Hand-over after my visit to the kit packer, for the design team.

They pack science toys for a large toy brand and need a solar-powered robot rover that children from eight build themselves. It has four wheels, a face and ears. It runs on sunlight alone, with no battery, and drives off when put down in the sun. The brand wants the child to see part of the drive turning from outside. Later kits will build other figures on the same body, so it needs spare places to attach limbs and to take off power.

- Volume: 100,000 kits a year.
- Cost: EUR 3.50 per set of parts, tooling apart. The brand reopens prices every year and expects about 3% off, so bought-in items that we can't influence will hurt us.
- Supply: 2 V and 0.14 W in full sun.
- Speed: at least 50 mm/s on a level, dry floor in full sun.
- Heading: with the sun 45° high it must keep running whichever way it faces.
- Size, built: within 140 mm long, 110 mm wide and 115 mm high, to stand in the brand's shop display.
- Mass, built: 130 g at most.
- Handling: a child's hand presses down with 30 N spread over the roof, or 15 N anywhere on the head. Someone will also twist a driven wheel with 15 N at its tread while the motor stands still. Nothing may break or come off.
- Building: by hand, with no screws and no liquid glue. The outer parts must come apart and go together again for another build.
- Safety: EN 71 for this age. They were firm about sharp metal ends.

They will mould, cut or buy wherever it is cheapest, so processes and suppliers are open. Their packing line handles loose parts and parts on frames equally well.

---

**What 0.14 watts can do**

At 2 V the panel gives 70 mA. A small brushed motor with a fine solar winding idles at 28 mA and gives about 4 mN m per ampere. At 60 mA that leaves (60 − 28) mA × 4 = 0.128 mN m at 3,600 rpm. Two motors, one a side, would allow steering, but each would get 35 mA. Together they would have 14 mA above idle, against 42 mA for one. So there is one motor, and the rover runs straight.

With 35 mm wheels, 50 mm/s needs 27 rpm, so the reduction may be at most about 130:1. I choose 36/10 × 36/12 × 36/12 × 33/12 = 89:1. The wheels then turn at 40 rpm, which is 74 mm/s. With an estimated efficiency of 45%, the axle gets 0.128 × 89 × 0.45 = 5.1 mN m, or 0.29 N at the tread. That is a quarter of the weight of a 114 g rover.

A worm would save stages. But it wastes more power, and it locks when a child turns a wheel. Spur gears can be driven backwards.

**A head that shades its own panel**

The panel lies flush in the roof, 43 × 31 mm. Four cells of about 0.5 V in series make 2 V. In a series string the darkest cell limits the current. With the sun ahead at 45°, the head shades the front 7 mm of the cells. Cells lying across the rover would lose most of the front one. I run them fore and aft, each 6.9 × 41 mm, so that all four lose the same share.

The direct beam then gives 70 × sin 45° × 34/41 = 41 mA. With skylight I estimate about 50 mA, against 35 to keep running and 43 to start.

**Where the wheels stand**

A 15 N push on the face acts about 54 mm ahead of the body's middle. With the front wheels under the hips, 23.5 mm ahead, the rover would tip. The front legs therefore reach forward and put the axle 52.5 mm ahead, with the rear axle 35 mm behind. The small remaining overhang, 15 × 1.5 = 23 N mm, is held by the rover's own weight, 1.1 N acting more than 21 mm behind the front axle. In the middle, the push puts nearly 8 N on each front wheel. At the side of the head it puts about 13 N on the nearer one. The roof load puts 9 N on each rear wheel.

I drive the rear axle because the gearbox ends close to it. Front drive would need gears down both legs.

**Gears inside, gears outside**

The motor lies across the body, so every shaft is parallel and plain spur gears suffice. Three identical compound gears of module 0.5 turn on 2 mm steel pins. Using one gear three times saves two tools.

The output shaft sits 31.4 mm from the rear axle. One pair of equal gears would bridge that, but the lower one would clear the floor by only 0.8 mm. An idler solves it: 14, 18 and 14 teeth of module 1, ratio 1:1, in view below the tail. There is an idler and an axle pinion on each side, so both sides share the load on the axle, though the output shaft drives only the left idler. They must mesh in step. The idlers therefore have three teeth per flat of a hexagon, and the axle pinions have an even number of teeth on a key with two flats.

**A wheel twisted by hand**

15 N at 17.5 mm radius is 262 N mm, and it reaches the output gear almost undiminished. There it makes 262/8.25 = 32 N on the teeth. On a 2 mm face, as on the faster gears, acetal would see about 90 MPa and strip. I make this gear 4.4 mm wide, which gives about 42 MPa.

The third gear's wheel passes 1.85 mm from the output shaft's axis, so a thick plastic shaft has no room. A 2.5 mm steel hexagon clears it by 0.4 mm and sees 262/(0.188 × 2.5³) = 89 MPa in torsion. It is cut from drawn wire with no machining. Its end couplings are its journals, and their outer sockets are the power take-off for other figures.

**Bearings without bearings**

Ball bearings would break the price. Acetal shafts run in moulded ABS holes with 0.2 to 0.3 mm of play where they bear. Each front wheel turns on a stub axle in a two-piece eye, 5.9 mm long. The rear brackets hold both the transfer shaft and the axle, so one moulding sets their 16 mm spacing.

**Joints that survive rebuilding**

Screws are ruled out, and a peg that is tight all round needs very close moulding. My pegs, mostly 3 or 4 mm, are gripped by separate lands with 0.06 mm of interference, and the wall between the lands can spring. Only the acetal hubs on steel shafts have crush ribs, and these go on once.

The roof snaps on with four hooks. A push on the face tries to lift its tail with about 15 × 25/52 = 7 N. The rear hooks therefore have flat 20° ramps. A push at the side of the head loads mostly one of them, so their hold has still to be worked out. The front pair has 30° ramps and lets go under a fingernail.

**Moulding 100,000 sets**

Everything except the pins, output shaft, motor, panel, its foam pads and the connector is injection moulded. Shells, limbs and wheels are ABS, which shrinks little and keeps the peg fits. Gears and plastic shafts are acetal, for strength and low friction. Walls are mostly 1.1 to 1.35 mm, for mass and cycle time. Every piece leaves its tool along one axis without slides. The roof's barbs are formed by blades that pass through windows above them.

Most gears are gated at a pin point in a recess or well, so that the stub does not rub. The motor pinion is gated on its free end.

**Leads that let the roof come off**

The panel's leads lie in wedge slots, 1.2 mm wide at the mouth and 0.5 mm at the foot. A pull tightens the 0.8 mm lead, and the panel closes the slot. A small keyed connector lies loose on a shelf and is mated in the open. A fence under the roof keeps the leads off the gears.

**Building it**

The steel pins go into the right half, then the motor with its pinion. The output shaft follows, then the three gears, deepest first, the drive pinion and the second coupling. The left half and end covers close the box. The panel goes into the roof, the connector is joined, and the roof snaps on. Transfer shaft and rear axle are trapped between the brackets, then come the wheels, legs, chest plate, neck and head. For service, the roof lifts off to reach the connector.

**Check against the brief**

- Size: 122.5 × 97 × 101.5 mm, within 140 × 110 × 115. Met.
- Mass: I budget 100 g, and the drawn parts add up to about 114 g, of 130 allowed. Met.
- Supply: 2 V, 0.14 W, no battery. Met.
- Speed: 74 mm/s calculated, 55 mm/s at the low end of my estimate. To be tested, because friction decides it. Grease on pins and journals would help.
- Sun at 45°: running looks safe, but starting while facing the sun is marginal. To be tested. I expect it to stop on that heading with the sun below about 35°. If it won't start at 45°, the head must sit lower. Whether the brand accepts the stop below 35° is still to be asked.
- Roof, 30 N: the rear axle's key sees 9 × 8/6.7 = 11 MPa. The roof itself is to be tested.
- Head, 15 N: if the two neck posts took all the bending, they would see 15 × 27/15 = 27 MPa. The posts stand 11 mm apart, so a push at the side of the head pulls at the farther one with about 15 × (27 − 5.5)/11 = 29 N. That adds only 2 MPa, but the post's grip must hold it. The legs are also levered away from the body, with about 17 N at the lower peg. Both to be tested.
- Wheel twist, 15 N: the axle's wheel key and the output gear's teeth are the most stressed plastic sections that I have worked out, at about 42 MPa each. To be tested on the whole train.
- Building: no screws and no liquid glue, met, with foam pads under the panel. Whether a child can press on the hubs with crush ribs, and how many rebuilds the lands survive, is to be tested.
- Visible drive, spare pegs and power take-off: met, though a rear bracket partly covers each take-off socket and must come off before that side is used. The open gears can pick up grit.
- EN 71: the pins end in blind bosses and the shaft in its couplings. But the child handles the shaft loose, and its ends are drawn square: tumbling must be specified to round them. The open gears need a check for nipped fingers, and a guard if they fail it. To be tested.
- Cost: not costed, so neither EUR 3.50 nor the yearly 3% is shown. Prices for the motor, panel and connector are needed first. The repeated gear, plain bearings, stock pins, cut wire and slide-free tools serve it.

design.py (build123d, millimetres) builds the pieces and their assembly, and ends with product, the parts list, where each made piece names the folder of its shop programs. Its other words: bodies: what moves as one, the first standing still; joins: how the copies of a body hold; joints: a tree, each at 0 in the pose drawn; couples: gears, screws, belts and cables; rolls: how it runs on the floor; cables: drawn only; order: each copy with the way it comes from, and how far; show: about six seconds of the product at work; along: threaded on before the wire is fixed; yearly: how many are made in a year; spec: the ratings, loads, sizes and flows of such a product; drives: what moves each axis. Part 1 of 2:

FILE: design.py
"""Solar rover of a snap-together robot kit: one panel, one motor, rear-wheel drive. It faces -y; its left side is +x."""
import math

from build123d import *


# ---- Mouldings and fits. Every moulded piece leaves its mould along its own Z.
WALL = 1.2
DRAFT = 1.0
RIB_DRAFT, BOSS_DRAFT = 0.6, 0.85
PLAY, KEY_PLAY = 0.25, 0.05  # clearance of shafts and pegs, and of hexagon keys
GRIP, PEG_PLAY = 0.06, 0.08  # what is rebuilt grips on broad lands, which spring back; the wall behind them takes side loads
CRUSH, RIB_ROOT = 0.2, 0.35  # acetal hubs are pressed on the steel shafts once, over V ribs
LEAD_IN = 0.3
PEG_D, PEG_L = 3.0, 4.0  # the kit's building peg
SEAT = 2.9  # the length of a peg that has no draft
SOCKET_BOSS_D = 5.6

# ---- Body. Places on its side are (y, height above the body's middle).
BODY_Z = 50
SIDE_X, HALF_Y, BELLY, TOP = 24.5, 30, -14.5, 15
INNER_X = SIDE_X - WALL
RIM_X = 20.3  # the halves' rim and parting
FLOOR_T, FLOOR_END = 1.35, 19
TOP_BAR_W = 4
FLANGE_X, FLANGE_FOOT = 17.8, -6.5
COVER_PEG_H = (-3, 11)
POSTS = [(18, 9.9), (4, -11)]  # join the halves
POST_D, POST_RING_D = 5.8, 4.8
WEB_T = 1.35  # tabs and webs, such as those that tie the gear pins' bosses to each other and to the posts
KEEL_Y, KEEL_H = (-28.5, 0), 2.5  # the step under the belly
CORE_D = 2.8  # cored holes in posts and bosses
BILGE = (2.1, 3.5)  # the chamfer between side and belly
SIDE_PANEL, SIDE_PANEL_T = (-13.5, 14.5, -10.6, 12.5), 0.5
SIDE_HOLLOW, ROOT_X = (-10, 13.3, -7.5, 11.3), INNER_X + SIDE_PANEL_T  # keeps the wall even behind that panel
SIDE_SLOT = (-0.9, 0.5, -3, 1)
OUTPUT_RECESS_D, OUTPUT_RECESS = 8.6, 0.3
SPARE_PINS, SPARE_PIN_ROOTS, SPARE_PIN_L = [(-3.5, 5.5), (-3.5, -5.5)], (4, 3.6), 7.5
BUTTON, BUTTON_D, BUTTON_T, BUTTON_HOLE_D, BUTTON_PITCH = (-13.5, 9), 7, 0.9, 1.8, 2.8
COVER_DEPTH, COVER_CORNER_R, COVER_EDGE = 6, 3.5, 0.7
COVER_WALL = 1.1
CHIN = (1, -6)  # the sloping foot runs from this depth at the belly to this height on the face
FRONT_COVER_H, REAR_COVER_H = (BELLY, TOP), (-13.3, 18)  # foot and top; the rear foot clears the transfer shaft
SEAM_W, SEAM_DEPTH = 0.4, 0.15
COVER_LIP, COVER_LIP_DEPTH = (-19.5, 19.5, -13.8, -12.4), 3.2
GEAR_SLOT = (10.3, RIM_X, -6.4)  # from x, to x, top

# ---- Roof and panel
ROOF_X, ROOF_Y, ROOF_H, SKIRT_H, LEDGE_H = 23.5, 29, 13, 3.7, 8.3
ROOF_ROWS = [(0, ROOF_X, -ROOF_Y, ROOF_Y), (SKIRT_H, 23.4, -28.9, 28.9), (LEDGE_H, 20.3, -25.3, 25.3)]
ROOF_ROOM = [(0, 22.2, -27.7, 27.7), (2.9, 22.1, -27.6, 27.6), (LEDGE_H - WALL, 19.6, -24.6, 24.6)]
FRAME_X, FRAME_Y = 17.6, 23.6
ROOF_BLOCKS = [(-10.5, -4, 22.2, 9.2), (11, 18.5, 22.2, 9.6), (20, 26, 22.7, 9.6)]  # from y, to y, out to x, height
BAND_Y = (-2.5, 5)
BAND_ROWS = [(0, 24), (SKIRT_H + 0.4, 23.9), (10.2, 19.6)]  # height, out to x
NOTCH_W, NOTCH_H = 4.6, 1.8
NAIL_GAP_Y, NAIL_GAP_H = (-27.2, -22), 0.9  # under the skirt, at both front corners
NECK_SEAT_X, NECK_SEAT_H = 10, 4.5
NECK_POSTS, NECK_POST, NECK_POST_L = [(-5.5, -26.7), (5.5, -26.7)], (5, 3), 5.5
HOOK_W, HOOK_T, HOOK_DROP, BARB = 3.4, (1.3, 1), 3, 0.6  # thickness at root and barb
HOOKS = [(-19, 30), (23, 20)]  # y, ramp: the front pair lets go under a nail, the rear pair holds the tail down against the head
HOOK_X, HOOK_DRAW = RIM_X - 0.1, 0.04  # the ramps draw the roof down by this
HOOK_WINDOW, HOOK_SILL = 1.1, 5.2  # a window over each barb
TAB_X, TAB_DROP, SIDE_TAB_Y, SIDE_TAB_W = 6, 1.5, (-13, 15), 4  # tabs that locate the roof
LIP_X, LIP_H = 22.05, 1.5  # lips of the halves, between those tabs and the roof's skirt
PANEL_W, PANEL_L, PANEL_T, PANEL_PLAY = 31, 43, 2.7, 0.25
# The cells are strips in series that run fore and aft, so that they share the head's shadow
CELLS, CELL_W, CELL_L, CELL_GAP, CELL_T = 4, 6.9, 41, 0.5, 0.3
SOLDER_PADS, SOLDER_PAD_D = [(-9.5, 11), (-4.5, 11)], 4
TAPE_W, TAPE_L, TAPE_T, TAPE_Y = 24, 5, 0.5, 18.5
PANEL_SEAT = ROOF_H - 0.2 - PANEL_T - TAPE_T
ROOF_WINDOWS = [(-14.2, 0.3, -15, 15), (4, 14.2, -15, 15)]  # under the panel; its leads and plug pass the first
# Two bars cross that window. The leads lie on them in staggered wedge slots, which a pull tightens and the panel closes
CLAMP_BARS, CLAMP_T, CLAMP_H = [(-3, 0), (-7.6, 0.8)], 1.4, 3.4  # y, and how far its slots stand aside
CLAMP_SLOT, CLAMP_DEPTH = (1.2, 0.5), 2.4  # width at the mouth and at the foot
FENCE_X, FENCES = (1.5, 2.7), [(-10, 14.6, 3.6), (14, 20, TAB_DROP)]  # from y, to y, drop; they keep the leads from the gears

# ---- Wheels and axles
WHEEL_D, WHEEL_W = 35, 11.5
TREAD_PADS, TREAD_W, TREAD_DEPTH, TREAD_GAP = 36, 8, 0.45, 2.2  # the gap is in degrees
DISH_Z, WELL_Z, HUB_RING_R, HUB_FLOOR = 9.3, 6.6, 2.65, 8.6
WHEEL_SECTION = [(0, 0), (3.6, 0), (3.7, 5.4), (9.5, 5.4), (10, 8.1), (14.6, 8.1), (14.85, 10.1), (15.6, 10.1), (15.9, 9.5), (16, 0), (16.9, 0),
                 (17.05, TREAD_W), (17, 9.6), (16.7, 10.6), (16.1, 11.25), (15.3, WHEEL_W), (14.3, WHEEL_W), (13.8, 11), (13.5, DISH_Z), (9, DISH_Z), (8.5, WELL_Z), (4.8, WELL_Z),
                 (4.65, 10.8), (3.9, 10.8), (3.8, 10.3), (3.2, 10.3), (HUB_RING_R + 0.5, WHEEL_W), (HUB_RING_R - 0.5, WHEEL_W), (2.1, HUB_FLOOR), (0, HUB_FLOOR)]  # radius, height
SPOKE = [(4, 1.6), (14, 3.5), (13.8, 4.5), (3.8, 2.6)]
WHEEL_BROW = [(-7.4, 2.9), (-6.5, 2.9), (-4.2, 6.3), (4.2, 6.3), (6.5, 2.9), (7.4, 2.9), (7.4, 3.4), (4.8, 7.3), (-4.8, 7.3), (-7.4, 3.4)]
SPOKE_TOP, BROW_TOP = 10.7, 10.2
WHEEL_RIBS, WHEEL_RIB_T, WHEEL_RIB = 4, 1, [(4.2, 3.2), (6, 3.2), (6.1, 9.2), (8.6, 9.2), (8.7, 14.2), (10.3, 14.2)]  # height, inner radius
WHEEL_PAD, WHEEL_PAD_R = (11, 2.2), 10.4
WHEEL_TURN = 7
AXLE_H = WHEEL_D / 2 - BODY_Z
FRONT_AXLE, REAR_AXLE = Vector(-52.5, AXLE_H), Vector(35, AXLE_H)  # both rear wheels stand level on one straight axle
FRONT_WHEEL_X, REAR_WHEEL_X = 33.5, 37
AXLE_D, TRANSFER_D = 5, 4.5  # the shafts' bores
GEAR_KEY = 5  # across the flats of the coarse gears' keys
AXLE_KEY_D = 6  # the axle's keys are round with two flats: either way on, its twin pinions stand tooth for tooth
WHEEL_KEY, KEY_L = 4, 7.5  # a hexagon that bottoms in the wheel and bears 15 N at its rim
COLLAR_D, COLLAR_T = 7, 1.2
CROSS_D, CROSS_T = 6, 2.2  # between its gears the transfer shaft is a cross, stiff with even walls
STUB_HEAD_D, STUB_HEAD_T = 9.6, 1.8
END_FLOAT = 0.3

# ---- Front leg, about its hip; Z runs outward from the body's side
HIP = Vector(-23.5, -2)
LEG_PARTING = 4.5
HIP_D, HIP_W, HIP_BORE_D, HIP_BORE_DEPTH = 16.4, 10, 9.2, 4
HIP_BLOCK, HIP_BLOCK_W = [(-6, 4), (2, 6), (0.6, 12.7), (-5.2, 12.9), (-7.4, 10.8), (-5.9, 7.6)], 8.8
HIP_TAB, HIP_TAB_Z = [(-5, 3), (-3.5, 7.3), (-6.4, 6.4), (-7.8, 4.2), (-7.1, 3.1)], (2.6, 7.6)
HIP_HOLLOW = (5.8, 8.6)  # inner radius and depth of the ring that cores it
LEG_PEGS, LEG_PEG_D, LEG_PEG_L = [(0, 0), (-2.6, 9.8)], 4, 4.6
KNEE, KNEE_D, KNEE_BORE_D = (-2.9, -21), 8.8, 6
THIGH, THIGH_Z = [(-7.5, -1.5), (-7.5, -20.5), (0.8, -23), (4.2, -13), (4.4, -5)], (1.1, 8.7)
THIGH_POCKETS = [[(-6.2, -8.9), (-6.2, -15.6), (1, -12.9)], [(-3.4, -9), (2.9, -12.4), (3, -8.4)], [(-1.6, -15.2), (1.1, -18.1), (2.5, -13.7)]]
SHIN, SHIN_Z = [(-6.6, -17.4), (-25.5, -26), (-24.5, -32), (-5.4, -23.8)], (2.8, 7.9)
SHIN_POCKET, SHIN_WEB = [(-9, -20.2), (-22, -26.1), (-21.4, -29), (-9, -23.6)], (4.6, 6.1)
EYE = FRONT_AXLE - HIP
EYE_D, EYE_Z, CAP_T = 12, (2.8, 5.8), 2.9
LUG_D, LUG_R, LUG_ANGLE, LUG_KEY = 5, 6, 80, 2.4

# ---- Rear bracket, about its drum; Z runs outward from the body's side
DRUM = Vector(30, 4)
DRUM_SECTION = [(0, 0), (10, 0), (9.85, 8.6), (7.8, 10.6), (7.1, 10.6), (7, 11.7), (4.9, 11.7), (4.6, 8.7), (0, 8.7)]
DRUM_ROOM = [(0, 0), (8.8, 0), (8.65, 8.1), (7.3, 9.4), (6, 9.4), (5.8, 7.5), (0, 7.5)]
DRUM_BLOCK, DRUM_BLOCK_W = [(-9.2, 3), (-1, 9), (-3.5, 12.4), (-8, 12.4), (-9.6, 10)], 8
BARREL, BARREL_D, BARREL_W, BARREL_RECESS_D = (-2.5, -13), 10.6, 12, 7.8
DIMPLE_D, BARREL_RECESS = 2, 1.2
BARREL_FLOOR = BARREL_W - BARREL_RECESS - WALL
BRACKET_PEGS, BRACKET_PEG_L = [(-5.8, 8.3), BARREL], 6
BEARING_BOSS_D, BEARING_BOSS_W, BEARING_CAP_D = 12, 10.3, 7
HOCK, HOCK_D, HOCK_W = (10, -16.5), 9, 8.4
LINK, LINK_W = [(-3.4, -23), (-0.2, -36.5), (10.2, -36.5), (13.6, -17), (4, -13.5)], 7
AXLE_BOSS_D, AXLE_BOSS_Z, AXLE_BEARING_L = 13, (-4.5, REAR_WHEEL_X - SIDE_X - END_FLOAT), 6
TRANSFER_TUBE_D, TRANSFER_BORE_Z = 6.7, (AXLE_BOSS_Z[0], 2)  # the transfer shaft's bearings reach in to its gears
TRANSFER_END = SIDE_X + TRANSFER_BORE_Z[1] - END_FLOAT

# ---- Gear train: 10:36, 12:36, 12:36, 12:33, then 14:18:14 outside
FINE, COARSE = 0.5, 1.0  # modules, 20 degree involute
MOTOR_TEETH, WHEEL_TEETH, PINION_TEETH, OUTPUT_TEETH, AXLE_TEETH, TRANSFER_TEETH = 10, 36, 12, 33, 14, 18
SHIFT, BACKLASH = 0.3, {FINE: 0.1, COARSE: 0.2}
WHEEL_ADDENDUM, DEDENDUM = 1.1, {FINE: 1.35, COARSE: 1.25}  # long fine teeth keep a contact ratio over 1 with all play taken up
FACE, PINION_L, THRUST_T, THRUST_D, GEAR_GAP = 2, 5.6, 0.4, 4.4, 0.8
OUTPUT_FACE = 4.4  # wide enough for a wheel that is jerked round by hand
GEAR_X = [12 - k * (FACE + GEAR_GAP) for k in range(3)]  # inner faces of the three compound wheels
OUTPUT_X = GEAR_X[2] - GEAR_GAP - OUTPUT_FACE
GEAR_FLOAT = 0.2
PIN_D, PIN_L, PIN_CHAMFER, PIN_DEPTH, PIN_BOSS_D = 2, 20, 0.2, 6, 4.4
PIN_GRIP, PIN_SLIP, PIN_PLAY = 0.03, 0.05, 0.1  # the pins' fits in the right half, in the left half and in their gears
SHAFT_KEY, SHAFT_L, SHAFT_SEAT, SHAFT_HUB_D = 2.5, 42, 7, 6  # the output shaft is drawn hexagon wire that bottoms in its couplings
MOTOR_PINION_L, MOTOR_PINION_GRIP = 5, 0.05  # its ribs hold it where the bore comes out large
COARSE_X, COARSE_W, COARSE_HUB_D, GEAR_RIM = 12, 7.5, 7.6, 1
GATE_WELL_W, GATE_SINK = 2, 0.5  # the stub of a pin gate stays below the faces on which a gear seats and runs
OUTPUT_GATE_Y, COARSE_GATE_Y = (SHAFT_KEY + SHAFT_HUB_D) / 4, -(GEAR_KEY + COARSE_HUB_D) / 4
DRIVE_PINION_X = 11
COUPLING_D, COUPLING_X, COUPLING_FLANGE_D, COUPLING_FLANGE_X, COUPLING_KEY = 6, (17.2, 24.2), 8, (19.5, 20.7), 3.2
COUPLING_BOSS_X, COUPLING_PLAY = COUPLING_FLANGE_X[1] + END_FLOAT, 0.2
DRIVE_PINION_W = COUPLING_X[0] - DRIVE_PINION_X  # each gear of the output shaft stops against a coupling
OUTPUT_HUB_L = COUPLING_X[0] + OUTPUT_X


def beside(centre, module, teeth, mate, angle):
    """The axis of a gear that meshes with the one at centre."""
    return centre + Vector(module * (teeth + mate) / 2, 0).rotate(Axis.Z, angle)


TRANSFER = beside(REAR_AXLE, COARSE, AXLE_TEETH, TRANSFER_TEETH, 104)
OUTPUT = beside(TRANSFER, COARSE, TRANSFER_TEETH, AXLE_TEETH, 126)
THIRD = beside(OUTPUT, FINE, OUTPUT_TEETH, PINION_TEETH, 162)
SECOND = beside(THIRD, FINE, WHEEL_TEETH, PINION_TEETH, 130)
FIRST = beside(SECOND, FINE, WHEEL_TEETH, PINION_TEETH, 220)
MOTOR = beside(FIRST, FINE, WHEEL_TEETH, MOTOR_TEETH, 185.5)
PIN_PLACES = list(zip((FIRST, SECOND, THIRD), GEAR_X))
WEBS = [FIRST, SECOND, THIRD, POSTS[1]]  # the line of the webs

# ---- Motor of the 130 size, across the body, and a two-pole wire-to-wire connector of 2 mm pitch
MOTOR_X, MOTOR_D, MOTOR_FLATS, MOTOR_L, MOTOR_CAP = 6, 20.1, 15.1, 25, 5
MOTOR_BOSS_D, MOTOR_BOSS_H, MOTOR_SHAFT_L, MOTOR_TAB_R, MOTOR_TAB_L = 6.15, 1.7, 9.4, 6.6, 3
MOTOR_PINION_X = MOTOR_X + MOTOR_SHAFT_L - MOTOR_PINION_L  # flush with the shaft's end
MOTOR_SHOULDER_R = 0.9
CRADLE_W, CRADLE_T, CRADLE_FLOAT, CRADLE_HOLD, CRADLE_STOP_R = 6, 1.5, 0.2, 11, 8.1  # the plates spring aside for a large can
NOSE_SEAT_X, NOSE_SEAT_T, NOSE_SEAT_GAP = 1.5, 1, 0.6  # its mouth, its wall there, and its gap to the first gear
SHELF_TOP, POLE_PITCH = 9.9, 2  # the mated pair lies loose on this shelf, and lifts out on its leads
RECEPTACLE, PLUG, PLUG_GRIP = (5.6, 7, 9), (3.5, 5.2, 4.8), 4.2
CONNECTOR_X = 2.8
CONNECTOR = Vector(10.5, SHELF_TOP + RECEPTACLE[1] / 2 - (ROOT_X - CONNECTOR_X) * math.tan(math.radians(RIB_DRAFT)))
LEAD_D = 0.8

# ---- Head, about the middle of the goggles' face; Z points forward and is tipped down
HEAD_AT, HEAD_TILT = (0, -51.5, 80), 14
GOGGLE_T = 5
GOGGLE = [(-0.4, 4.2), (-0.4, -2.8), (18, -10.6), (27, -3), (27.6, 3.8), (22, 10.2), (5.8, 10.2)]
GOGGLE_RIM = [(-GOGGLE_T, 0), (-0.7, 0.15), (0, 0.8)]  # height, inset
GOGGLE_WELL = [(-3.6, 3.9), (-1.7, 3.5), (-1.6, 2.7), (0, 2.2)]
GOGGLE_HOLLOW = [(-GOGGLE_T, 1.35, 2.7), (-2.7, 1.45, 2.55)]  # a groove that cores the rim: height, both insets
GOGGLE_BROW = [(-GOGGLE_T, 6.6, 17, 9, 11.7), (-3.6, 6.8, 16.8, 9.1, 11.6), (-0.9, 7.6, 16, 9.2, 10)]  # height, from x, to x, foot, top
GOGGLE_NICKS = [(11.5, 9, 90), (12.5, -7, 67), (26, 1.5, 0), (1, 1.5, 0)]  # x, y, angle
LENS, LENS_D, LENS_COLLAR_D, LENS_GAP = (13.5, 1.6), 10.2, 12.9, 0.35  # the gap clears the eye's gate mark
LENS_SECTION = [(0, 0), (LENS_D / 2, 0), (5.05, 2), (4.6, 2.2), (4.3, 1.9), (3.1, 2.1), (2.9, 2.5), (2.3, 2.5), (2.1, 2.3), (1.2, 2.6), (0, 2.7)]
GOGGLE_PEGS, FACE_KEY = [(-21, -1), (21, -1)], 2.6  # hexagon pegs of goggles and eyes
HEAD_FRONT = [(3.5, 8.2), (6.2, 9.9), (21.8, 9.9), (27.2, 3.8), (26.7, -2.8), (18, -10.1), (1.5, -3.3)]
HEAD = [(3.2, 10), (5, 11), (21.2, 11), (27.4, 4), (26.9, -2.9), (18, -10.3), (1.5, -3.5)]  # at its widest
HEAD_PARTING, HEAD_BACK = -11.2, -24
HEAD_ROWS = [(HEAD_PARTING, 0), (-22.5, 0.2), (HEAD_BACK, 1.2)]  # height, inset
HEAD_ROOM = [(-GOGGLE_T, 1), (-21.8, 1.2), (HEAD_BACK + WALL, 1.9)]
HEAD_BROW = [(-6.5, 9.2, 17.8, 9.4, 10), (HEAD_PARTING, 7.4, 19.6, 9.2, 12.6), (-14.5, 8.6, 18.4, 9.4, 10.8)]
HEAD_FIN = [(-5.6, -2.8, 2.8, -0.7, -0.1), (HEAD_PARTING, -3.6, 3.6, -0.9, 2.6), (-16, -3.4, 3.4, -0.8, 2.3), (-18, -2.8, 2.8, -0.7, 0)]
HEAD_FIN_AT, HEAD_FIN_ANGLE = (23.7, 7.8), -48.5
EAR_X, EAR_H, EAR_T, EAR_PEG, EAR_PAD = 29.3, 2.3, 2.7, (3.2, 4), (5, 5.8)
EAR = [(-4.3, -3.4), (0.8, -3.8), (3.6, -2.3), (4, 1), (-0.6, 15.4), (-1.6, 16.4), (-4.3, 13.8)]
EAR_PANEL = [(-3.3, 3.5), (2.1, 3.5), (-1.5, 14.4), (-3.3, 12.8)]
EAR_NICK_H, EAR_NICK = 10, 0.3
TENON, TENON_H, TENON_Z = (6, 4), (-2.6, -10.5), HEAD_PARTING + 0.85
HEAD_WEBS = [(-0.7, 0.7, -2.7, 7.6), (23.5, 26.4, 1.6, 3), (-26.4, -23.5, 1.6, 3)]  # behind the tenon and the ears
NECK_T, NECK_BLOCK, NECK_H, NECK_RIB_H = 1.5, (8.8, 6.8), 7, 6
NECK_SLAT_X, NECK_SLAT_T = (0.8, 4.2), 0.5
NECK_SLEEVE = [size + 2 * WALL + PLAY for size in NECK_POST]

# ---- Chest plate, right half of each outline
CHEST_H, CHEST_T, CHEST_LAND = 2, 5.5, 0.8
CHEST_BACK = [(9, 7.2), (11, 10.3), (19.3, 10.3), (17.8, -7.4), (16.2, -9.2), (6, -9.2), (3.4, -6.8)]
CHEST_FRONT = [(9.6, 6), (10.6, 6.7), (18, 6.7), (16.9, -5.3), (15.8, -6.3), (5.8, -6.3), (3.9, -5.3)]
GRILLE, GRILLE_T = [(9.4, 5.7), (9.9, 3.2), (6, -3.4)], 0.5
SLATS, SLAT_W = [(16, 3.9), (13, 1.4), (10, -1.1)], 1.1  # length, height
CHEST_LAMP = [(13.2, 3.3), (8.4, -4.9), (15.6, -4.9), (16.5, 3.3)]
CHEST_PEGS = [(-9, 0), (9, 0)]

ON_SIDE = Pos(0, 0, BODY_Z) * Location(Plane.YZ)
ON_ROOF = Pos(0, 0, BODY_Z + TOP)
ON_HEAD = Pos(HEAD_AT) * Rot(90 + HEAD_TILT, 0, 0)
TENON_END = (ON_HEAD * Pos(0, TENON_H[1], TENON_Z)).position
NECK_AT = Vector(0, TENON_END.Y, BODY_Z + TOP + NECK_SEAT_H)
CUT = Mode.SUBTRACT


# ---- Sketches and features that the pieces share
def winding(points):
    return 1 if sum(a[0] * b[1] - a[1] * b[0] for a, b in zip(points, points[1:] + points[:1])) > 0 else -1


def outline(points):
    with BuildSketch() as sketch:
        Polygon(*points[::winding(points)], align=None)
    return sketch.sketch


def oblong(x0, x1, y0, y1):
    return outline([(x0, y0), (x1, y0), (x1, y1), (x0, y1)])


def discs(d, *centres):
    with BuildSketch() as sketch:
        with Locations(*(centres or [(0, 0)])):
            Circle(d / 2)
    return sketch.sketch


def hexagon(across_flats):
    with BuildSketch() as sketch:
        RegularPolygon(across_flats / 2, 6, major_radius=False)
    return sketch.sketch


def flipped(points, x=-1, y=1):
    return [(x * u, y * v) for u, v in points]


def symmetric(half):
    return half + flipped(half)[::-1]


def inset(points, by):
    """The polygon with every edge moved inward."""
    corners = [Vector(p) for p in points]
    normals = [Vector(0, 0, winding(points)).cross(b - a).normalized() for a, b in zip(corners, corners[1:] + corners[:1])]
    moved = [p + (n + m) * (by / (1 + n.dot(m))) for p, n, m in zip(corners, normals[-1:] + normals, normals)]
    return [(p.X, p.Y) for p in moved]


def slope(length, draft=RIB_DRAFT):
    return abs(length) * math.tan(math.radians(draft))


def rise(sketch, z0, z1, draft=DRAFT, mode=Mode.ADD):
    """Extrudes a sketch from z0 to z1, narrowing by the draft."""
    for face in sketch.faces():
        face = face if (face.normal_at().Z > 0) == (z1 > z0) else -face
        extrude(face.moved(Pos(0, 0, z0)), abs(z1 - z0), dir=(0, 0, z1 - z0), taper=draft, mode=mode)


def astride(sketch, parting, z0, z1):
    """Extrudes a sketch both ways from the parting."""
    rise(sketch, parting, z0)
    rise(sketch, parting, z1)


def stack(sections, mode=Mode.ADD, at=Location()):
    """A ruled loft through (height, sketch) pairs."""
    return loft([sketch.face().moved(at * Pos(0, 0, z)) for z, sketch in sections], ruled=True, mode=mode)


def boxes(rows):
    return [(r[0], oblong(*r[1:]) if len(r) == 5 else oblong(-r[1], *r[1:])) for r in rows]


def ridge(rows, side=1):
    """Sections of a raised block with sloping flanks."""
    flanks = [(z, x0, x1, foot, top, (top - foot) / 2) for z, x0, x1, foot, top in rows]
    return [(z, outline(flipped([(x0, foot), (x1, foot), (x1 - lean, top), (x0 + lean, top)], side))) for z, x0, x1, foot, top, lean in flanks]


def insets(points, rows):
    return [(z, outline(inset(points, by))) for z, by in rows]


def turned(section, at=(0, 0), mode=Mode.ADD, way=Location()):
    """Revolves (radius, height) points about the Z axis through at."""
    place = Pos(Vector(at)) * way
    return revolve(outline(section).face().moved(place * Rot(90, 0, 0)), Axis.Z.located(place), mode=mode)


def peg(at, z0, z1, d=PEG_D, way=Location(), seat=SEAT, draft=0.0):
    """A peg from z0: its seat, which has draft if it is long, then a taper to the tip at z1."""
    neck = z0 + math.copysign(min(seat, abs(z1 - z0) - LEAD_IN), z1 - z0)
    turned([(0, z0), (d / 2, z0), (d / 2 - slope(neck - z0, draft), neck), (d / 2 - LEAD_IN, z1), (0, z1)], at, way=way)


def tenon(size, z0, z1, at=Location(), seat=SEAT, draft=0.0):
    """An oblong peg."""
    w, h = size[0] / 2, size[1] / 2
    stack(boxes([(z, w - less, less - h, h - less) for z, less in ((z0, 0), (z0 + seat, slope(seat, draft)), (z1, LEAD_IN))]), at=at)


def hole_ribs(places, z0, z1, grip, width=0.0, at=Location(), draft=0.0):
    """Ribs from a hole's mouth at z0 down to z1: flat lands of that width, or V ribs without one. Each place is (x, y, angle into the wall) on the peg's face."""
    way = math.copysign(1, z1 - z0)
    rows = [(z0 + way * LEAD_IN, RIB_ROOT - 0.1), *[(z, -grip / 2 - slope(z - z0, draft)) for z in (z0 + way * 3 * LEAD_IN, z1)]]
    sections = []
    for z, x in rows:
        root = width / 2 + (RIB_ROOT - x) * 0.8
        crest = [(x, width / 2, z), (x, -width / 2, z)] if width else [(x, 0, z)]
        sections.append(Wire.make_polygon([*crest, (RIB_ROOT, -root, z), (RIB_ROOT, root, z)]))
    rib = Solid.make_loft(sections, ruled=True)
    add([at * Pos(x, y) * Rot(0, 0, angle) * rib for x, y, angle in places])


def around(d, count):
    return [(*tuple(Vector(d / 2, 0).rotate(Axis.Z, angle))[:2], angle) for angle in range(90, 450, 360 // count)]


def socket(at, z0, z1, d=PEG_D, length=PEG_L, draft=0.0):
    """A peg's hole: a chamfered mouth at z0, a seat with three lands between which its wall can spring, and in a deep boss a narrower core down to z1."""
    way, deep = math.copysign(1, z1 - z0), abs(z1 - z0)
    seat = deep if deep < length + 1 else length + 0.2
    foot = (d + PEG_PLAY) / 2 - slope(seat, draft)
    r = foot + slope(seat, BOSS_DRAFT)
    core = [(d / 2 - 0.2, seat), (d / 2 - 0.2 - slope(deep - seat, 2), deep)] * (seat < deep)
    section = [(0, 0), (r + 0.2, 0), (r, LEAD_IN - 0.05), (foot, seat), *core, (0, deep)]
    turned([(radius, z0 + way * z) for radius, z in section], at, CUT, Rot(0, 0, 90))
    hole_ribs(around(d, 3), z0, z0 + way * seat, GRIP, 0.6 * d, Pos(Vector(at)), draft)


def mortise(size, z0, z1, at=Location(), draft=0.0):
    """A tenon's hole: a chamfered mouth at z0, two lands on each side that runs along X and one on each of the others."""
    w, h, throat = size[0] / 2, size[1] / 2, z0 + math.copysign(LEAD_IN - 0.05, z1 - z0)
    foot = PEG_PLAY / 2 - slope(z1 - z0, draft)
    rows = [(z0, foot + slope(z1 - z0) + 0.18), (throat, foot + slope(z1 - throat)), (z1, foot)]
    stack(boxes([(z, w + more, -h - more, h + more) for z, more in rows]), CUT, at)
    hole_ribs([place for s in (-1, 1) for place in ((-0.6 * w, s * h, 90 * s), (0.6 * w, s * h, 90 * s), (s * w, 0, 90 - 90 * s))], z0, z1, GRIP, 0.6 * w, at, draft)


def bore(at, z0, z1, d, seat=SEAT):
    """A shaft's hole: a chamfered mouth at z0, then draft down to a parallel seat that ends at z1."""
    way, loose = math.copysign(1, z1 - z0), abs(z1 - z0) - LEAD_IN - seat
    throat, r = z0 + way * LEAD_IN, d / 2 + slope(max(loose, 0), BOSS_DRAFT)
    turned([(0, z0), (r + 0.2, z0), (r, throat), *[(d / 2, throat + way * loose)] * (loose > 0), (d / 2, z1), (0, z1)], at, CUT)


def hexagons(rows):
    return [(z, hexagon(size)) for z, size in rows]


def hex_key(across_flats, z0, z1, at=Location()):
    """A drafted hexagon from z0, with a lead-in at z1."""
    neck = z1 - math.copysign(LEAD_IN, z1 - z0)
    tip = across_flats - 2 * slope(neck - z0)
    stack(hexagons([(z0, across_flats), (neck, tip), (z1, tip - 0.4)]), at=at)


def two_flats(d, across_flats):
    """A round with two flats, which face along X."""
    with BuildSketch() as sketch:
        Circle(d / 2)
        Rectangle(across_flats, d + 1, mode=Mode.INTERSECT)
    return sketch.sketch


def key_hole(across_flats, z0, z1, at=Location(), draft=0.0, once=False):
    """A hexagon socket with a lead-in at z0 and three lands; or, for what is pressed in once, with a V rib on every flat."""
    size, throat = across_flats + KEY_PLAY, z0 + math.copysign(LEAD_IN - 0.05, z1 - z0)
    stack(hexagons([(z0, size + 0.3), (throat, size), (z1, size - 2 * slope(z1 - z0, draft))]), CUT, at)
    if once:
        hole_ribs(around(across_flats, 6), z0, z1, CRUSH, at=at)
    else:
        hole_ribs(around(across_flats, 3), z0, z1, GRIP, 0.35 * across_flats, at, draft)


def axle_key(more=0.0):
    return two_flats(AXLE_KEY_D + more, GEAR_KEY + more)


def axle_key_hole(z0, z1):
    """The socket for that key: it grips on the round, and its flats face along Y."""
    throat, seat = z0 + math.copysign(LEAD_IN - 0.05, z1 - z0), two_flats(AXLE_KEY_D - GRIP, GEAR_KEY + KEY_PLAY)
    stack([(z0, axle_key(0.3)), (throat, seat), (z1, seat)], CUT, Rot(0, 0, 90))


def teeth(module, count, shift=0.0):
    """An involute gear's outline, with a tooth on +X."""
    pitch, pressure = module * count / 2, math.radians(20)
    base, root = pitch * math.cos(pressure), pitch - module * (DEDENDUM[module] - shift)
    tip, start = pitch + module * (shift + (WHEEL_ADDENDUM if shift < 0 else 1)), max(base, root)
    thickness = module * (math.pi / 2 + 2 * shift * math.tan(pressure)) - BACKLASH[module] / 2

    def point(radius, side, tooth):
        roll = math.acos(min(base / radius, 1))
        half = thickness / (2 * pitch) + math.tan(pressure) - pressure - math.tan(roll) + roll
        angle = 2 * math.pi * tooth / count + side * half
        return radius * math.cos(angle), radius * math.sin(angle)

    edges = []
    for k in range(count):
        for side in (-1, 1):
            edges.append(Edge.make_three_point_arc(*(point(r, side, k) for r in (start, (start + tip) / 2, tip))))
            if start > root:
                edges.append(Edge.make_line(point(root, side, k), point(start, side, k)))
        edges += [Edge.make_line(point(tip, -1, k), point(tip, 1, k)), Edge.make_line(point(root, 1, k), point(root, -1, k + 1))]
    return Face(Wire(edges))


def ring_pocket(inner, outer, z0, z1):
    lean = slope(z1 - z0, 2)
    turned([(inner, z0), (outer, z0), (outer - lean, z1), (inner + lean, z1)], mode=CUT)


# ---- Body
def half_shell():
    """What both halves share: X is the rover's y, Y is up and Z runs outward from the seam."""
    face, shoulder = SIDE_X + SIDE_PANEL_T, SIDE_X + SPARE_PIN_L - SEAT - LEAD_IN
    foot = POSTS[1]
    with BuildPart() as shell:
        for top, wall, floor, mode in ((SIDE_X, 0, 0, Mode.ADD), (INNER_X, WALL, FLOOR_T, CUT)):
            rows = [(RIM_X, 0), (top - BILGE[0] + floor / 2, 0), (top, BILGE[1] - floor * 0.8)]
            leans = [(z, foot, slope(z - RIM_X, DRAFT)) for z, foot in rows]
            stack(boxes([(z, HALF_Y - wall - lean, BELLY + floor + foot + lean, TOP - wall - lean) for z, foot, lean in leans]), mode)
        rise(oblong(-HALF_Y, FLOOR_END, BELLY, BELLY + FLOOR_T), RIM_X, 0, RIB_DRAFT)
        keel = oblong(*KEEL_Y, BELLY - KEEL_H, BELLY + FLOOR_T / 2)
        rise(keel, RIM_X, 0, RIB_DRAFT)
        rise(keel, RIM_X, RIM_X + WALL)
        sump = [(z, KEEL_Y[0] + t, KEEL_Y[1] - t, BELLY - KEEL_H + t, BELLY + 2 * FLOOR_T) for z, t in ((0, FLOOR_T - slope(RIM_X)), (RIM_X, FLOOR_T))]
        stack(boxes(sump), CUT)
        for end in (-1, 1):
            rise(oblong(end * HALF_Y, end * (HALF_Y - TOP_BAR_W), TOP - WALL, TOP), RIM_X, 0, RIB_DRAFT)
            rise(oblong(end * HALF_Y, end * (HALF_Y - WALL), FLANGE_FOOT, TOP - WALL / 2), RIM_X, FLANGE_X, RIB_DRAFT)
            for h in COVER_PEG_H:
                peg((0, h, RIM_X), HALF_Y - WALL / 2, HALF_Y + PEG_L, way=Rot(0, 90 * end, 0), seat=SEAT + WALL / 2)
        rise(oblong(*SIDE_PANEL), SIDE_X, face, 30)
        rise(oblong(*SIDE_HOLLOW), INNER_X, ROOT_X, 10, CUT)
        rise(oblong(*SIDE_SLOT), face, ROOT_X, 3, CUT)
        rise(discs(POST_RING_D, POSTS[0]), SIDE_X, face, 10)
        rise(discs(BUTTON_D, BUTTON), SIDE_X, SIDE_X + BUTTON_T, 20)
        rise(discs(BUTTON_HOLE_D, *[(BUTTON[0] + s * BUTTON_PITCH / 2, BUTTON[1]) for s in (-1, 1)]), SIDE_X + BUTTON_T, SIDE_X - 0.4, mode=CUT)
        for at in SPARE_PINS:
            peg(at, shoulder, SIDE_X + SPARE_PIN_L)
        for at, d in zip(SPARE_PINS, SPARE_PIN_ROOTS):
            rise(discs(d, at), SIDE_X, shoulder)
        for at in LEG_PEGS:
            peg(HIP + at, SIDE_X, SIDE_X + LEG_PEG_L, LEG_PEG_D, seat=LEG_PEG_L - 2 * LEAD_IN, draft=RIB_DRAFT)
        for at in BRACKET_PEGS:
            peg(DRUM + at, SIDE_X, SIDE_X + BRACKET_PEG_L, seat=BRACKET_PEG_L - 2 * LEAD_IN, draft=RIB_DRAFT)
        for mid in SIDE_TAB_Y:
            rise(oblong(mid - SIDE_TAB_W / 2, mid + SIDE_TAB_W / 2, TOP - WALL / 2, TOP + LIP_H), RIM_X, LIP_X)
        rise(discs(COUPLING_D + PLAY + 2 * WALL, OUTPUT), INNER_X, COUPLING_BOSS_X)
        bore(OUTPUT, COUPLING_BOSS_X, face, COUPLING_D + COUPLING_PLAY)
        rise(discs(OUTPUT_RECESS_D, OUTPUT), SIDE_X, SIDE_X - OUTPUT_RECESS, 30, CUT)
        rise(discs(TRANSFER_TUBE_D + 2 * END_FLOAT + 0.2, TRANSFER), SIDE_X, RIM_X, RIB_DRAFT, CUT)  # clears the bracket's bearing
        for at, web in zip(POSTS, (SECOND, (foot[0], BELLY))):
            boss(at, POST_D - 2 * slope(INNER_X, BOSS_DRAFT), 0, INNER_X, web)
        stack(boxes([(z, foot[0] - w, foot[0] + w, h, foot[1]) for z, w, h in ((0, 2.1, BELLY + 0.7), (RIM_X + 1.5, 2.4, BELLY + 0.7), (INNER_X, 2.42, BELLY + 2))]))
    return shell.part


def motor_stops(end):
    """Two ribs that the motor's end at that height stands against."""
    y, h = MOTOR.X, MOTOR.Y
    for side in (-1, 1):
        rise(oblong(y - WEB_T / 2, y + WEB_T / 2, h + side * CRADLE_STOP_R, h + side * (MOTOR_D + WALL) / 2), INNER_X, end + CRADLE_FLOAT, RIB_DRAFT)


def cradle():
    """The right half's seat for the motor: three plates round its tail, and a rib on the first pin's boss along its whole rear flat."""
    y, h, end = MOTOR.X, MOTOR.Y, MOTOR_L - MOTOR_X
    tip, lean, w = end - CRADLE_HOLD, slope(INNER_X - end + MOTOR_CAP), CRADLE_W / 2
    r, front, rear = MOTOR_D / 2 - lean, y - MOTOR_FLATS / 2 + lean, y + MOTOR_FLATS / 2
    rows = [(INNER_X, 0), (tip + 2 * LEAD_IN, slope(INNER_X - tip)), (tip, slope(INNER_X - tip) + LEAD_IN / 2)]
    for y0, y1, h0, h1 in ((y - w, y + w, h + r, h + r + CRADLE_T), (y - w, y + w, h - r - CRADLE_T, h - r), (front - CRADLE_T, front, h - w, h + w)):
        stack(boxes([(z, y0 + less, y1 - less, h0 + less, h1 - less) for z, less in rows]))
    motor_stops(end)
    # The rib's narrow edge has no draft: it sets the centre distance of the first mesh
    nose = MOTOR_SHOULDER_R - MOTOR_X
    rows = [(z, rear + chamfered, CRADLE_T / 2 - slope(ROOT_X - z, 0.5)) for z, chamfered in ((ROOT_X, 0), (nose + 2 * LEAD_IN, 0), (nose, LEAD_IN))]
    stack(boxes([(z, edge, FIRST.X, FIRST.Y - t, FIRST.Y + t) for z, edge, t in rows]))


def nose_seat():
    """The left half's seat for the motor: a sleeve that grips the can's shoulder, open only where the first gear passes."""
    at_mouth = GRIP - 2 * slope(MOTOR_X - MOTOR_SHOULDER_R - NOSE_SEAT_X)
    lean, gear_d = slope(INNER_X - NOSE_SEAT_X), FINE * (WHEEL_TEETH + 2 * (WHEEL_ADDENDUM - SHIFT))
    with BuildPart() as seat:
        rise(Pos(MOTOR) * can(at_mouth - 2 * (NOSE_SEAT_T + lean)), INNER_X, NOSE_SEAT_X, RIB_DRAFT)
        rise(Pos(MOTOR) * can(at_mouth), NOSE_SEAT_X, INNER_X, RIB_DRAFT, CUT)
        rise(discs(gear_d + 2 * (NOSE_SEAT_GAP + lean), FIRST), NOSE_SEAT_X, INNER_X, RIB_DRAFT, CUT)
    return seat.part


def bar(a, b, width):
    """A rectangle of that width from a to b."""
    a, b = Vector(a), Vector(b)
    across = (b - a).normalized().rotate(Axis.Z, 90) * (width / 2)
    return outline([tuple(p)[:2] for p in (a + across, a - across, b - across, b + across)])


def pin_foot(x):
    """Where the pin of the gear at x bottoms in the right half."""
    return x - PINION_L - GEAR_FLOAT - PIN_DEPTH


def bearing_of(at, to):
    """The angle at which to lies, seen from at."""
    way = Vector(to) - Vector(at)
    return math.degrees(math.atan2(way.Y, way.X))


def boss(at, d, tip, root, web, draft=BOSS_DRAFT):
    """A boss of d at its tip, whose web runs toward the place web."""
    turned([(0, tip), (d / 2, tip), (d / 2 + slope(root - tip, draft), root), (0, root)], at, way=Rot(0, 0, bearing_of(at, web)))


def make_left_half():
    face = SIDE_X + SIDE_PANEL_T
    with BuildPart() as half:
        add(half_shell())
        add(nose_seat())
        motor_stops(MOTOR_X)
        for a, b, x in zip(WEBS[1:], WEBS[2:], GEAR_X[1:]):
            rise(bar(a, b, WEB_T), ROOT_X, x + FACE + 2 * GEAR_GAP, RIB_DRAFT)
        for (at, x), web in zip(PIN_PLACES, WEBS[1:]):
            tip = x + FACE + THRUST_T + GEAR_FLOAT
            boss(at, PIN_BOSS_D, tip, ROOT_X, web)
            bore(at, tip, pin_foot(x) + PIN_L + LEAD_IN, PIN_D + PIN_SLIP)
        for at, x in PIN_PLACES[::2]:
            rise(discs(PIN_D - 0.2, at), pin_foot(x) + PIN_L, ROOT_X, mode=CUT)
        rise(discs(CORE_D, SECOND), face, pin_foot(GEAR_X[1]) + PIN_L + LEAD_IN + WALL, mode=CUT)
        for at in POSTS:
            socket(at, 0, PEG_L + 0.5)
        rise(discs(CORE_D + 0.3, POSTS[0]), face, PEG_L + 0.5 + WALL, BOSS_DRAFT, CUT)
        rise(discs(CORE_D - 0.2, POSTS[1]), PEG_L + 0.5, INNER_X - 1, BOSS_DRAFT, CUT)
    return half.part


def make_right_half():
    face = SIDE_X + SIDE_PANEL_T
    with BuildPart() as half:
        add(half_shell())
        cradle()
        for a, b in zip(WEBS, WEBS[1:]):
            rise(bar(a, b, WEB_T), ROOT_X, END_FLOAT, RIB_DRAFT)
        rise(oblong(SECOND.X, POSTS[0][0], SHELF_TOP - WEB_T, SHELF_TOP), ROOT_X, END_FLOAT, RIB_DRAFT)
        for (at, x), web in zip(PIN_PLACES, WEBS[1:]):
            tip = PINION_L + GEAR_FLOAT - x
            boss(at, PIN_BOSS_D, tip, ROOT_X, web)
            bore(at, tip, tip + PIN_DEPTH, PIN_D + PIN_SLIP)
            hole_ribs(around(PIN_D, 3), tip, tip + PIN_DEPTH, PIN_GRIP, PIN_D / 2, Pos(at))
        for at in POSTS:
            peg(at, 0, -PEG_L)
            rise(discs(CORE_D + 0.3, at), face, WALL, BOSS_DRAFT, CUT)
        for at, x in PIN_PLACES:
            rise(discs(CORE_D, at), face, WALL - pin_foot(x), BOSS_DRAFT, CUT)
        mirror(about=Plane.XY, mode=Mode.REPLACE)
    return half.part


def cover_form(heights, wall=0.0):
    """A cover's outside, or with wall its hollow: X across, Y up, Z outward."""
    x, depth, foot, head = SIDE_X - wall, COVER_DEPTH - wall, heights[0] + wall, heights[1] - wall
    rim = symmetric([(x, head), (x, foot + BILGE[1] - wall / 2), (x - BILGE[0] + wall / 4, foot)])
    chin, edge = CHIN[0] - wall / 2, COVER_EDGE - wall / 2
    with BuildPart() as form:
        rise(outline(rim), 0, depth)
        with BuildSketch(Plane.XZ):
            Polygon((-x, -1), (x, -1), (x - 0.1, depth - COVER_CORNER_R), (x - 0.15, depth), (0.15 - x, depth), (0.1 - x, depth - COVER_CORNER_R), align=None)
            fillet(vertices().group_by(Axis.Y)[-1], COVER_CORNER_R - wall - 0.1)
        extrude(amount=heights[1] + 1, both=True, mode=Mode.INTERSECT)
        with BuildSketch(Plane.YZ):
            Polygon((foot - 1, -1), (head + 1, -1), (head + 1, depth - edge - 1), (head - edge, depth), (CHIN[1] + wall / 4, depth), (foot, chin), (foot - 1, chin - 0.6), align=None)
        extrude(amount=SIDE_X + 1, both=True, mode=Mode.INTERSECT)
    return form.part


def cover_shell(heights):
    sockets = [(s * RIM_X, h) for s in (-1, 1) for h in COVER_PEG_H]
    with BuildPart() as shell:
        rise(discs(SOCKET_BOSS_D + 0.8, *sockets), COVER_DEPTH - COVER_WALL, 0)
        add(cover_form(heights, COVER_WALL / 2), mode=Mode.INTERSECT)
        add(cover_form(heights) - cover_form(heights, COVER_WALL))
        for at in sockets:
            socket(at, 0, PEG_L + 0.2)
    return shell.part

def make_front_cover():
    with BuildPart() as cover:
        add(cover_shell(FRONT_COVER_H))
        rise(oblong(-SEAM_W / 2, SEAM_W / 2, CHEST_H, TOP + 1), COVER_DEPTH, COVER_DEPTH - SEAM_DEPTH, 30, CUT)
        rise(oblong(*COVER_LIP), 1.2, COVER_LIP_DEPTH, 3)
        for x, h in CHEST_PEGS:
            rise(discs(SOCKET_BOSS_D, (x, h + CHEST_H)), COVER_DEPTH - COVER_WALL, COVER_DEPTH - PEG_L)
            socket((x, h + CHEST_H), COVER_DEPTH, COVER_DEPTH - PEG_L)
    return cover.part


def tongue_rows():
    """Depth, half width and underside of the rear cover's tongue, at its root and its tip."""
    half, length = GEAR_SLOT[0] - 0.2, HALF_Y - FLOOR_END - END_FLOAT
    return [(0, half, REAR_COVER_H[0]), (-length, half - slope(length, DRAFT), BELLY)]


def make_rear_cover():
    """Slotted for the transfer gears; its tongue slopes down over their shaft and closes the belly between them."""
    x0, x1, top = GEAR_SLOT
    with BuildPart() as cover:
        add(cover_shell(REAR_COVER_H))
        for s in (-1, 1):
            rise(oblong(s * (x0 - 0.1), s * (x1 + 0.1), BELLY - 1, top), COVER_DEPTH, 0, mode=CUT)
        stack(boxes([(z, half, h, h + t) for (z, half, h), t in zip(tongue_rows(), (COVER_WALL, COVER_WALL - 0.2))]))
    return cover.part


def roof_room():
    """The hollow under the roof."""
    with BuildPart() as room:
        stack(boxes(ROOF_ROOM))
        rise(oblong(WALL - FRAME_X, FRAME_X - WALL, WALL - FRAME_Y, FRAME_Y - WALL), LEDGE_H - WALL, PANEL_SEAT - WALL)
        rise(oblong(-NECK_SEAT_X - WALL, NECK_SEAT_X + WALL, -ROOF_Y - 1, WALL - FRAME_Y + 0.2), ROOF_H, NECK_SEAT_H - WALL, mode=CUT)
    return room.part


def ramp_height(x, ramp):
    """The height at x of a barb's ramp, which bears under the edge of the halves' rim."""
    return HOOK_DRAW - WALL - (x - RIM_X) * math.tan(math.radians(ramp))


def hook_windows():
    """The pins that come down through the roof to form the barbs' ramps."""
    with BuildPart() as pins:
        for s in (-1, 1):
            for y, ramp in HOOKS:
                catch, crest = ramp_height(HOOK_X, ramp), ramp_height(RIM_X + BARB, ramp)
                x0, x1, half, lean = HOOK_X, HOOK_X + HOOK_WINDOW, HOOK_W / 2 + 0.1, slope(ROOF_H - catch)
                rows = [(ROOF_H, x0 - lean, x1 + lean, half + lean), (catch, x0, x1, half), (crest, RIM_X + BARB, x1, half)]
                stack(boxes([(z, s * a, s * b, y - w, y + w) for z, a, b, w in rows]))
    return pins.part


def clamp_slots():
    """The wedges that form the slots for the panel's leads."""
    rows = list(zip((PANEL_SEAT, PANEL_SEAT - CLAMP_DEPTH), CLAMP_SLOT, (CLAMP_T, CLAMP_T - 0.2)))
    with BuildPart() as wedges:
        for y, aside in CLAMP_BARS:
            for x, _ in SOLDER_PADS:
                stack(boxes([(z, w / 2, -reach, reach) for z, w, reach in rows]), at=Pos(x + aside, y))
    return wedges.part


def make_roof():
    x, y = PANEL_W / 2 + PANEL_PLAY, PANEL_L / 2 + PANEL_PLAY
    with BuildPart() as roof:
        stack(boxes(ROOF_ROWS))
        rise(oblong(-NECK_SEAT_X, NECK_SEAT_X, -ROOF_Y - 1, 1 - FRAME_Y), LEDGE_H, NECK_SEAT_H, 3, CUT)
        rise(oblong(-FRAME_X, FRAME_X, -FRAME_Y, FRAME_Y), NECK_SEAT_H, ROOF_H)
        for y0, y1, out, high in ROOF_BLOCKS:
            rise(oblong(-out, out, y0, y1), SKIRT_H, high, 3)
        stack(boxes([(z, out, BAND_Y[0] + slope(z, 2), BAND_Y[1] - slope(z, 2)) for z, out in BAND_ROWS]))
        add(roof_room(), mode=CUT)
        rise(oblong(-x, x, -y, y), ROOF_H, PANEL_SEAT, RIB_DRAFT, CUT)
        for window in ROOF_WINDOWS:
            rise(oblong(*window), PANEL_SEAT, PANEL_SEAT - WALL, mode=CUT)
        rise(oblong(-NOTCH_W / 2, NOTCH_W / 2, -ROOF_Y - 1, 2 - ROOF_Y), 0, NOTCH_H, 3, CUT)
        for s in (-1, 1):
            rise(oblong(s * (ROOF_X - 2), s * (ROOF_X + 1), *NAIL_GAP_Y), 0, NAIL_GAP_H, 3, CUT)
        for x, y in NECK_POSTS:
            tenon(NECK_POST, NECK_SEAT_H, NECK_SEAT_H + NECK_POST_L, Pos(x, y), NECK_POST_L - 2 * LEAD_IN, RIB_DRAFT)
            rise(oblong(x - WALL / 2, x + WALL / 2, WALL / 2 - ROOF_Y, WALL - FRAME_Y), NECK_SEAT_H - WALL, 0.5)  # a rib under each post
        for y0, y1, drop in FENCES:
            rise(oblong(*FENCE_X, y0, y1), PANEL_SEAT - WALL, -drop, RIB_DRAFT)
        for y, _ in CLAMP_BARS:
            astride(oblong(ROOF_WINDOWS[0][0] - WALL / 2, ROOF_WINDOWS[0][1] + WALL / 2, y - CLAMP_T / 2, y + CLAMP_T / 2), PANEL_SEAT - WALL, PANEL_SEAT, PANEL_SEAT - CLAMP_H)
        add(clamp_slots(), mode=CUT)
        for end, root in ((-1, NECK_SEAT_H - WALL), (1, LEDGE_H - WALL)):  # tabs between the top bars
            bar = HALF_Y - TOP_BAR_W - 0.1
            rise(oblong(-TAB_X, TAB_X, end * bar, end * (bar - WEB_T)), root, -TAB_DROP, RIB_DRAFT)
        for s in (-1, 1):
            for mid in SIDE_TAB_Y:
                rise(oblong(s * (HOOK_X - WEB_T), s * (HOOK_X + 0.1), mid - SIDE_TAB_W / 2, mid + SIDE_TAB_W / 2), LEDGE_H - WALL + 0.3, -TAB_DROP, RIB_DRAFT)
            front = HOOKS[0][0]
            rise(oblong(s * (HOOK_X + 0.8), s * (ROOF_X + 1), front - HOOK_W / 2 - 0.3, front + HOOK_W / 2 + 0.3), LEDGE_H, HOOK_SILL, mode=CUT)
            for mid, ramp in HOOKS:
                root, arm, barb = HOOK_X - 0.1 - HOOK_T[0], HOOK_X - HOOK_T[1], RIM_X + BARB
                crest = ramp_height(barb, ramp)
                rows = [(LEDGE_H - WALL, root, HOOK_X + 0.2), (crest, arm, barb), (crest - 0.25, arm + 0.01, barb - 0.02), (-HOOK_DROP, arm + 0.04, HOOK_X - 0.1)]
                stack(boxes([(z, s * a, s * b, mid - HOOK_W / 2 + slope(LEDGE_H - z), mid + HOOK_W / 2 - slope(LEDGE_H - z)) for z, a, b in rows]))
        add(hook_windows(), mode=CUT)
    return roof.part


def make_chest_plate():
    back, front = symmetric(CHEST_BACK), symmetric(CHEST_FRONT)
    ceiling = CHEST_T - WALL - 0.1
    under = [(u + (p - u) * ceiling / CHEST_T, v + (q - v) * ceiling / CHEST_T) for (u, v), (p, q) in zip(back, front)]
    with BuildPart() as plate:
        stack([(0, outline(back)), (CHEST_LAND, outline(inset(back, 0.02))), (CHEST_T, outline(front))])
        stack([(0, outline(inset(back, WALL))), (ceiling, outline(inset(under, WALL)))], CUT)
        rise(outline(symmetric(GRILLE)), CHEST_T, CHEST_T + GRILLE_T, 25)
        for length, h in SLATS:
            rise(oblong(-length / 2, length / 2, h - SLAT_W / 2, h + SLAT_W / 2), CHEST_T + GRILLE_T, CHEST_T - 0.2, 15, CUT)
        for s in (-1, 1):
            rise(outline(flipped(CHEST_LAMP, s)), CHEST_T, CHEST_T - 0.3, 15, CUT)
        for at in CHEST_PEGS:
            rise(discs(PEG_D + 0.6, at), ceiling, 0)
            peg(at, 0, -PEG_L)
    return plate.part


# ---- Head
def make_head():
    front = symmetric(HEAD_FRONT)
    socket_mouth = HEAD_BACK + WALL + PEG_L + 0.5
    with BuildPart() as head:
        stack([(-GOGGLE_T, outline(front)), *insets(symmetric(HEAD), HEAD_ROWS)])
        for s in (-1, 1):
            stack(ridge(HEAD_BROW, s))
            stack(ridge(HEAD_FIN), at=Pos(s * HEAD_FIN_AT[0], HEAD_FIN_AT[1]) * Rot(0, 0, s * HEAD_FIN_ANGLE))
            pad_z, pad_y = EAR_PAD
            astride(oblong(s * (EAR_X - 3), s * EAR_X, EAR_H - pad_y / 2, EAR_H + pad_y / 2), HEAD_PARTING, HEAD_PARTING - pad_z / 2, HEAD_PARTING + pad_z / 2)
            tenon(EAR_PEG, EAR_X - 1, EAR_X + EAR_T, Pos(0, EAR_H, HEAD_PARTING) * Rot(0, 90 * s, 0), seat=1 + EAR_T - 0.5)
        # The tenon stands plumb when the head is tipped
        w, t = TENON[0] / 2, TENON[1] / 2 / math.cos(math.radians(HEAD_TILT))
        rows = [(TENON_H[0], 0), (TENON_H[1] + LEAD_IN, 0), (TENON_H[1], LEAD_IN)]
        lean = [(h, c, TENON_Z - slope(h - TENON_H[1], HEAD_TILT)) for h, c in rows]
        stack(boxes([(-h, w - c, z - t + c, z + t - c) for h, c, z in lean]), at=Rot(90, 0, 0))
        stack(insets(front, HEAD_ROOM), CUT)
        for web in HEAD_WEBS:
            rise(oblong(*web), HEAD_BACK + WALL, -GOGGLE_T - 2, RIB_DRAFT)
        for at in GOGGLE_PEGS:
            rise(discs(SOCKET_BOSS_D, at), HEAD_BACK + WALL, socket_mouth)
            key_hole(FACE_KEY, socket_mouth, HEAD_BACK + WALL, Pos(at), RIB_DRAFT)
    return head.part


def groove(rim):
    with BuildPart() as ring:
        stack(insets(rim, [(z, outer) for z, outer, _ in GOGGLE_HOLLOW]))
        stack(insets(rim, [(z, inner) for z, _, inner in GOGGLE_HOLLOW]), CUT)
    return ring.part


def make_goggles():
    floor = GOGGLE_WELL[0][0]
    shoulder = HEAD_BACK + WALL + PEG_L + 0.6
    with BuildPart() as goggles:
        for s in (-1, 1):
            stack(insets(flipped(GOGGLE, s), GOGGLE_RIM))
            stack(ridge(GOGGLE_BROW, s))
        for s in (-1, 1):
            lens, rim = (s * LENS[0], LENS[1]), flipped(GOGGLE, s)
            add(groove(rim), mode=CUT)
            stack(insets(rim, GOGGLE_WELL), CUT)
            rise(discs(LENS_COLLAR_D, lens), floor, floor + 1.5, 3)
            rise(discs(LENS_D + 2 * LENS_GAP, lens), floor + 2, floor, mode=CUT)
            rise(discs(SOCKET_BOSS_D, lens), -GOGGLE_T, floor - PEG_L)
            key_hole(FACE_KEY, floor, floor - PEG_L, Pos(lens), RIB_DRAFT)
            for x, y, angle in GOGGLE_NICKS:
                stack(boxes([(-0.35, 1.6, -0.15, 0.15), (0.1, 1.7, -0.4, 0.4)]), CUT, Pos(s * x, y) * Rot(0, 0, s * angle))
        for at in GOGGLE_PEGS:
            rise(discs(PEG_D + 0.6, at), -GOGGLE_T, shoulder, RIB_DRAFT)
            hex_key(FACE_KEY, shoulder, shoulder - PEG_L, Pos(at))
    return goggles.part


def make_eye():
    with BuildPart() as eye:
        turned(LENS_SECTION)
        hex_key(FACE_KEY, 0, -PEG_L)
    return eye.part


def make_ear():
    """The same on both faces, so that one ear fits either side."""
    with BuildPart() as ear:
        stack(insets(EAR, [(-EAR_T / 2, 0.35), (0.35 - EAR_T / 2, 0.03), (0, 0), (EAR_T / 2 - 0.35, 0.03), (EAR_T / 2, 0.35)]))
        for s in (-1, 1):
            rise(outline(EAR_PANEL), s * EAR_T / 2, s * (EAR_T / 2 - 0.4), 15, CUT)
            mortise(EAR_PEG[::-1], s * EAR_T / 2, 0, Rot(0, 0, HEAD_TILT + 90))
            rise(Pos(EAR[0][0], EAR_NICK_H) * outline([(-EAR_NICK, -2 * EAR_NICK), (EAR_NICK, 0), (-EAR_NICK, 2 * EAR_NICK)]), s * EAR_T / 2, 0, mode=CUT)
    return ear.part


def make_neck():
    """A channel that sits on the roof's two posts and carries the head's tenon."""
    posts = [(x, y - NECK_AT.Y) for x, y in NECK_POSTS]
    (post_x, post_y), (w, t), floor = posts[1], (NECK_BLOCK[0] / 2, NECK_BLOCK[1] / 2), TENON_END.Z - NECK_AT.Z
    a, b = NECK_SLEEVE[0] / 2, NECK_SLEEVE[1] / 2
    step = slope(TENON[1] / 2 - LEAD_IN, HEAD_TILT)
    with BuildPart() as neck:
        rise(oblong(-w, w, -t, t), 0, NECK_H)
        rise(outline(symmetric([(w - 0.2, t - 1), (post_x + a - 0.5, post_y - b + 0.5), (post_x, post_y + b - 0.5)])), 0, NECK_T)
        for s, (x, y) in zip((-1, 1), posts):
            rise(oblong(s * (w - 0.4 - NECK_T), s * (w - 0.4), t - 1, y - b + 0.5), NECK_T, NECK_RIB_H - 0.2)
            rise(oblong(x - a, x + a, y - b, y + b), 0, NECK_RIB_H)
            mortise(NECK_POST, 0, NECK_RIB_H, Pos(x, y), RIB_DRAFT)
            rise(oblong(s * NECK_SLAT_X[0], s * NECK_SLAT_X[1], -t - NECK_SLAT_T, 0.5 - t), 0, NECK_H)
        mortise(TENON, NECK_H, floor - step)  # the tenon's sloping end stops on its front edge
        rise(oblong(WALL - w, w - WALL, WALL - t, t - WALL), 0, floor - step - WALL, mode=CUT)
    return neck.part


# ---- Legs, brackets and wheels
def lugs(centre=(0, 0)):
    return [Vector(centre) + Vector(s * LUG_R, 0).rotate(Axis.Z, LUG_ANGLE) for s in (-1, 1)]
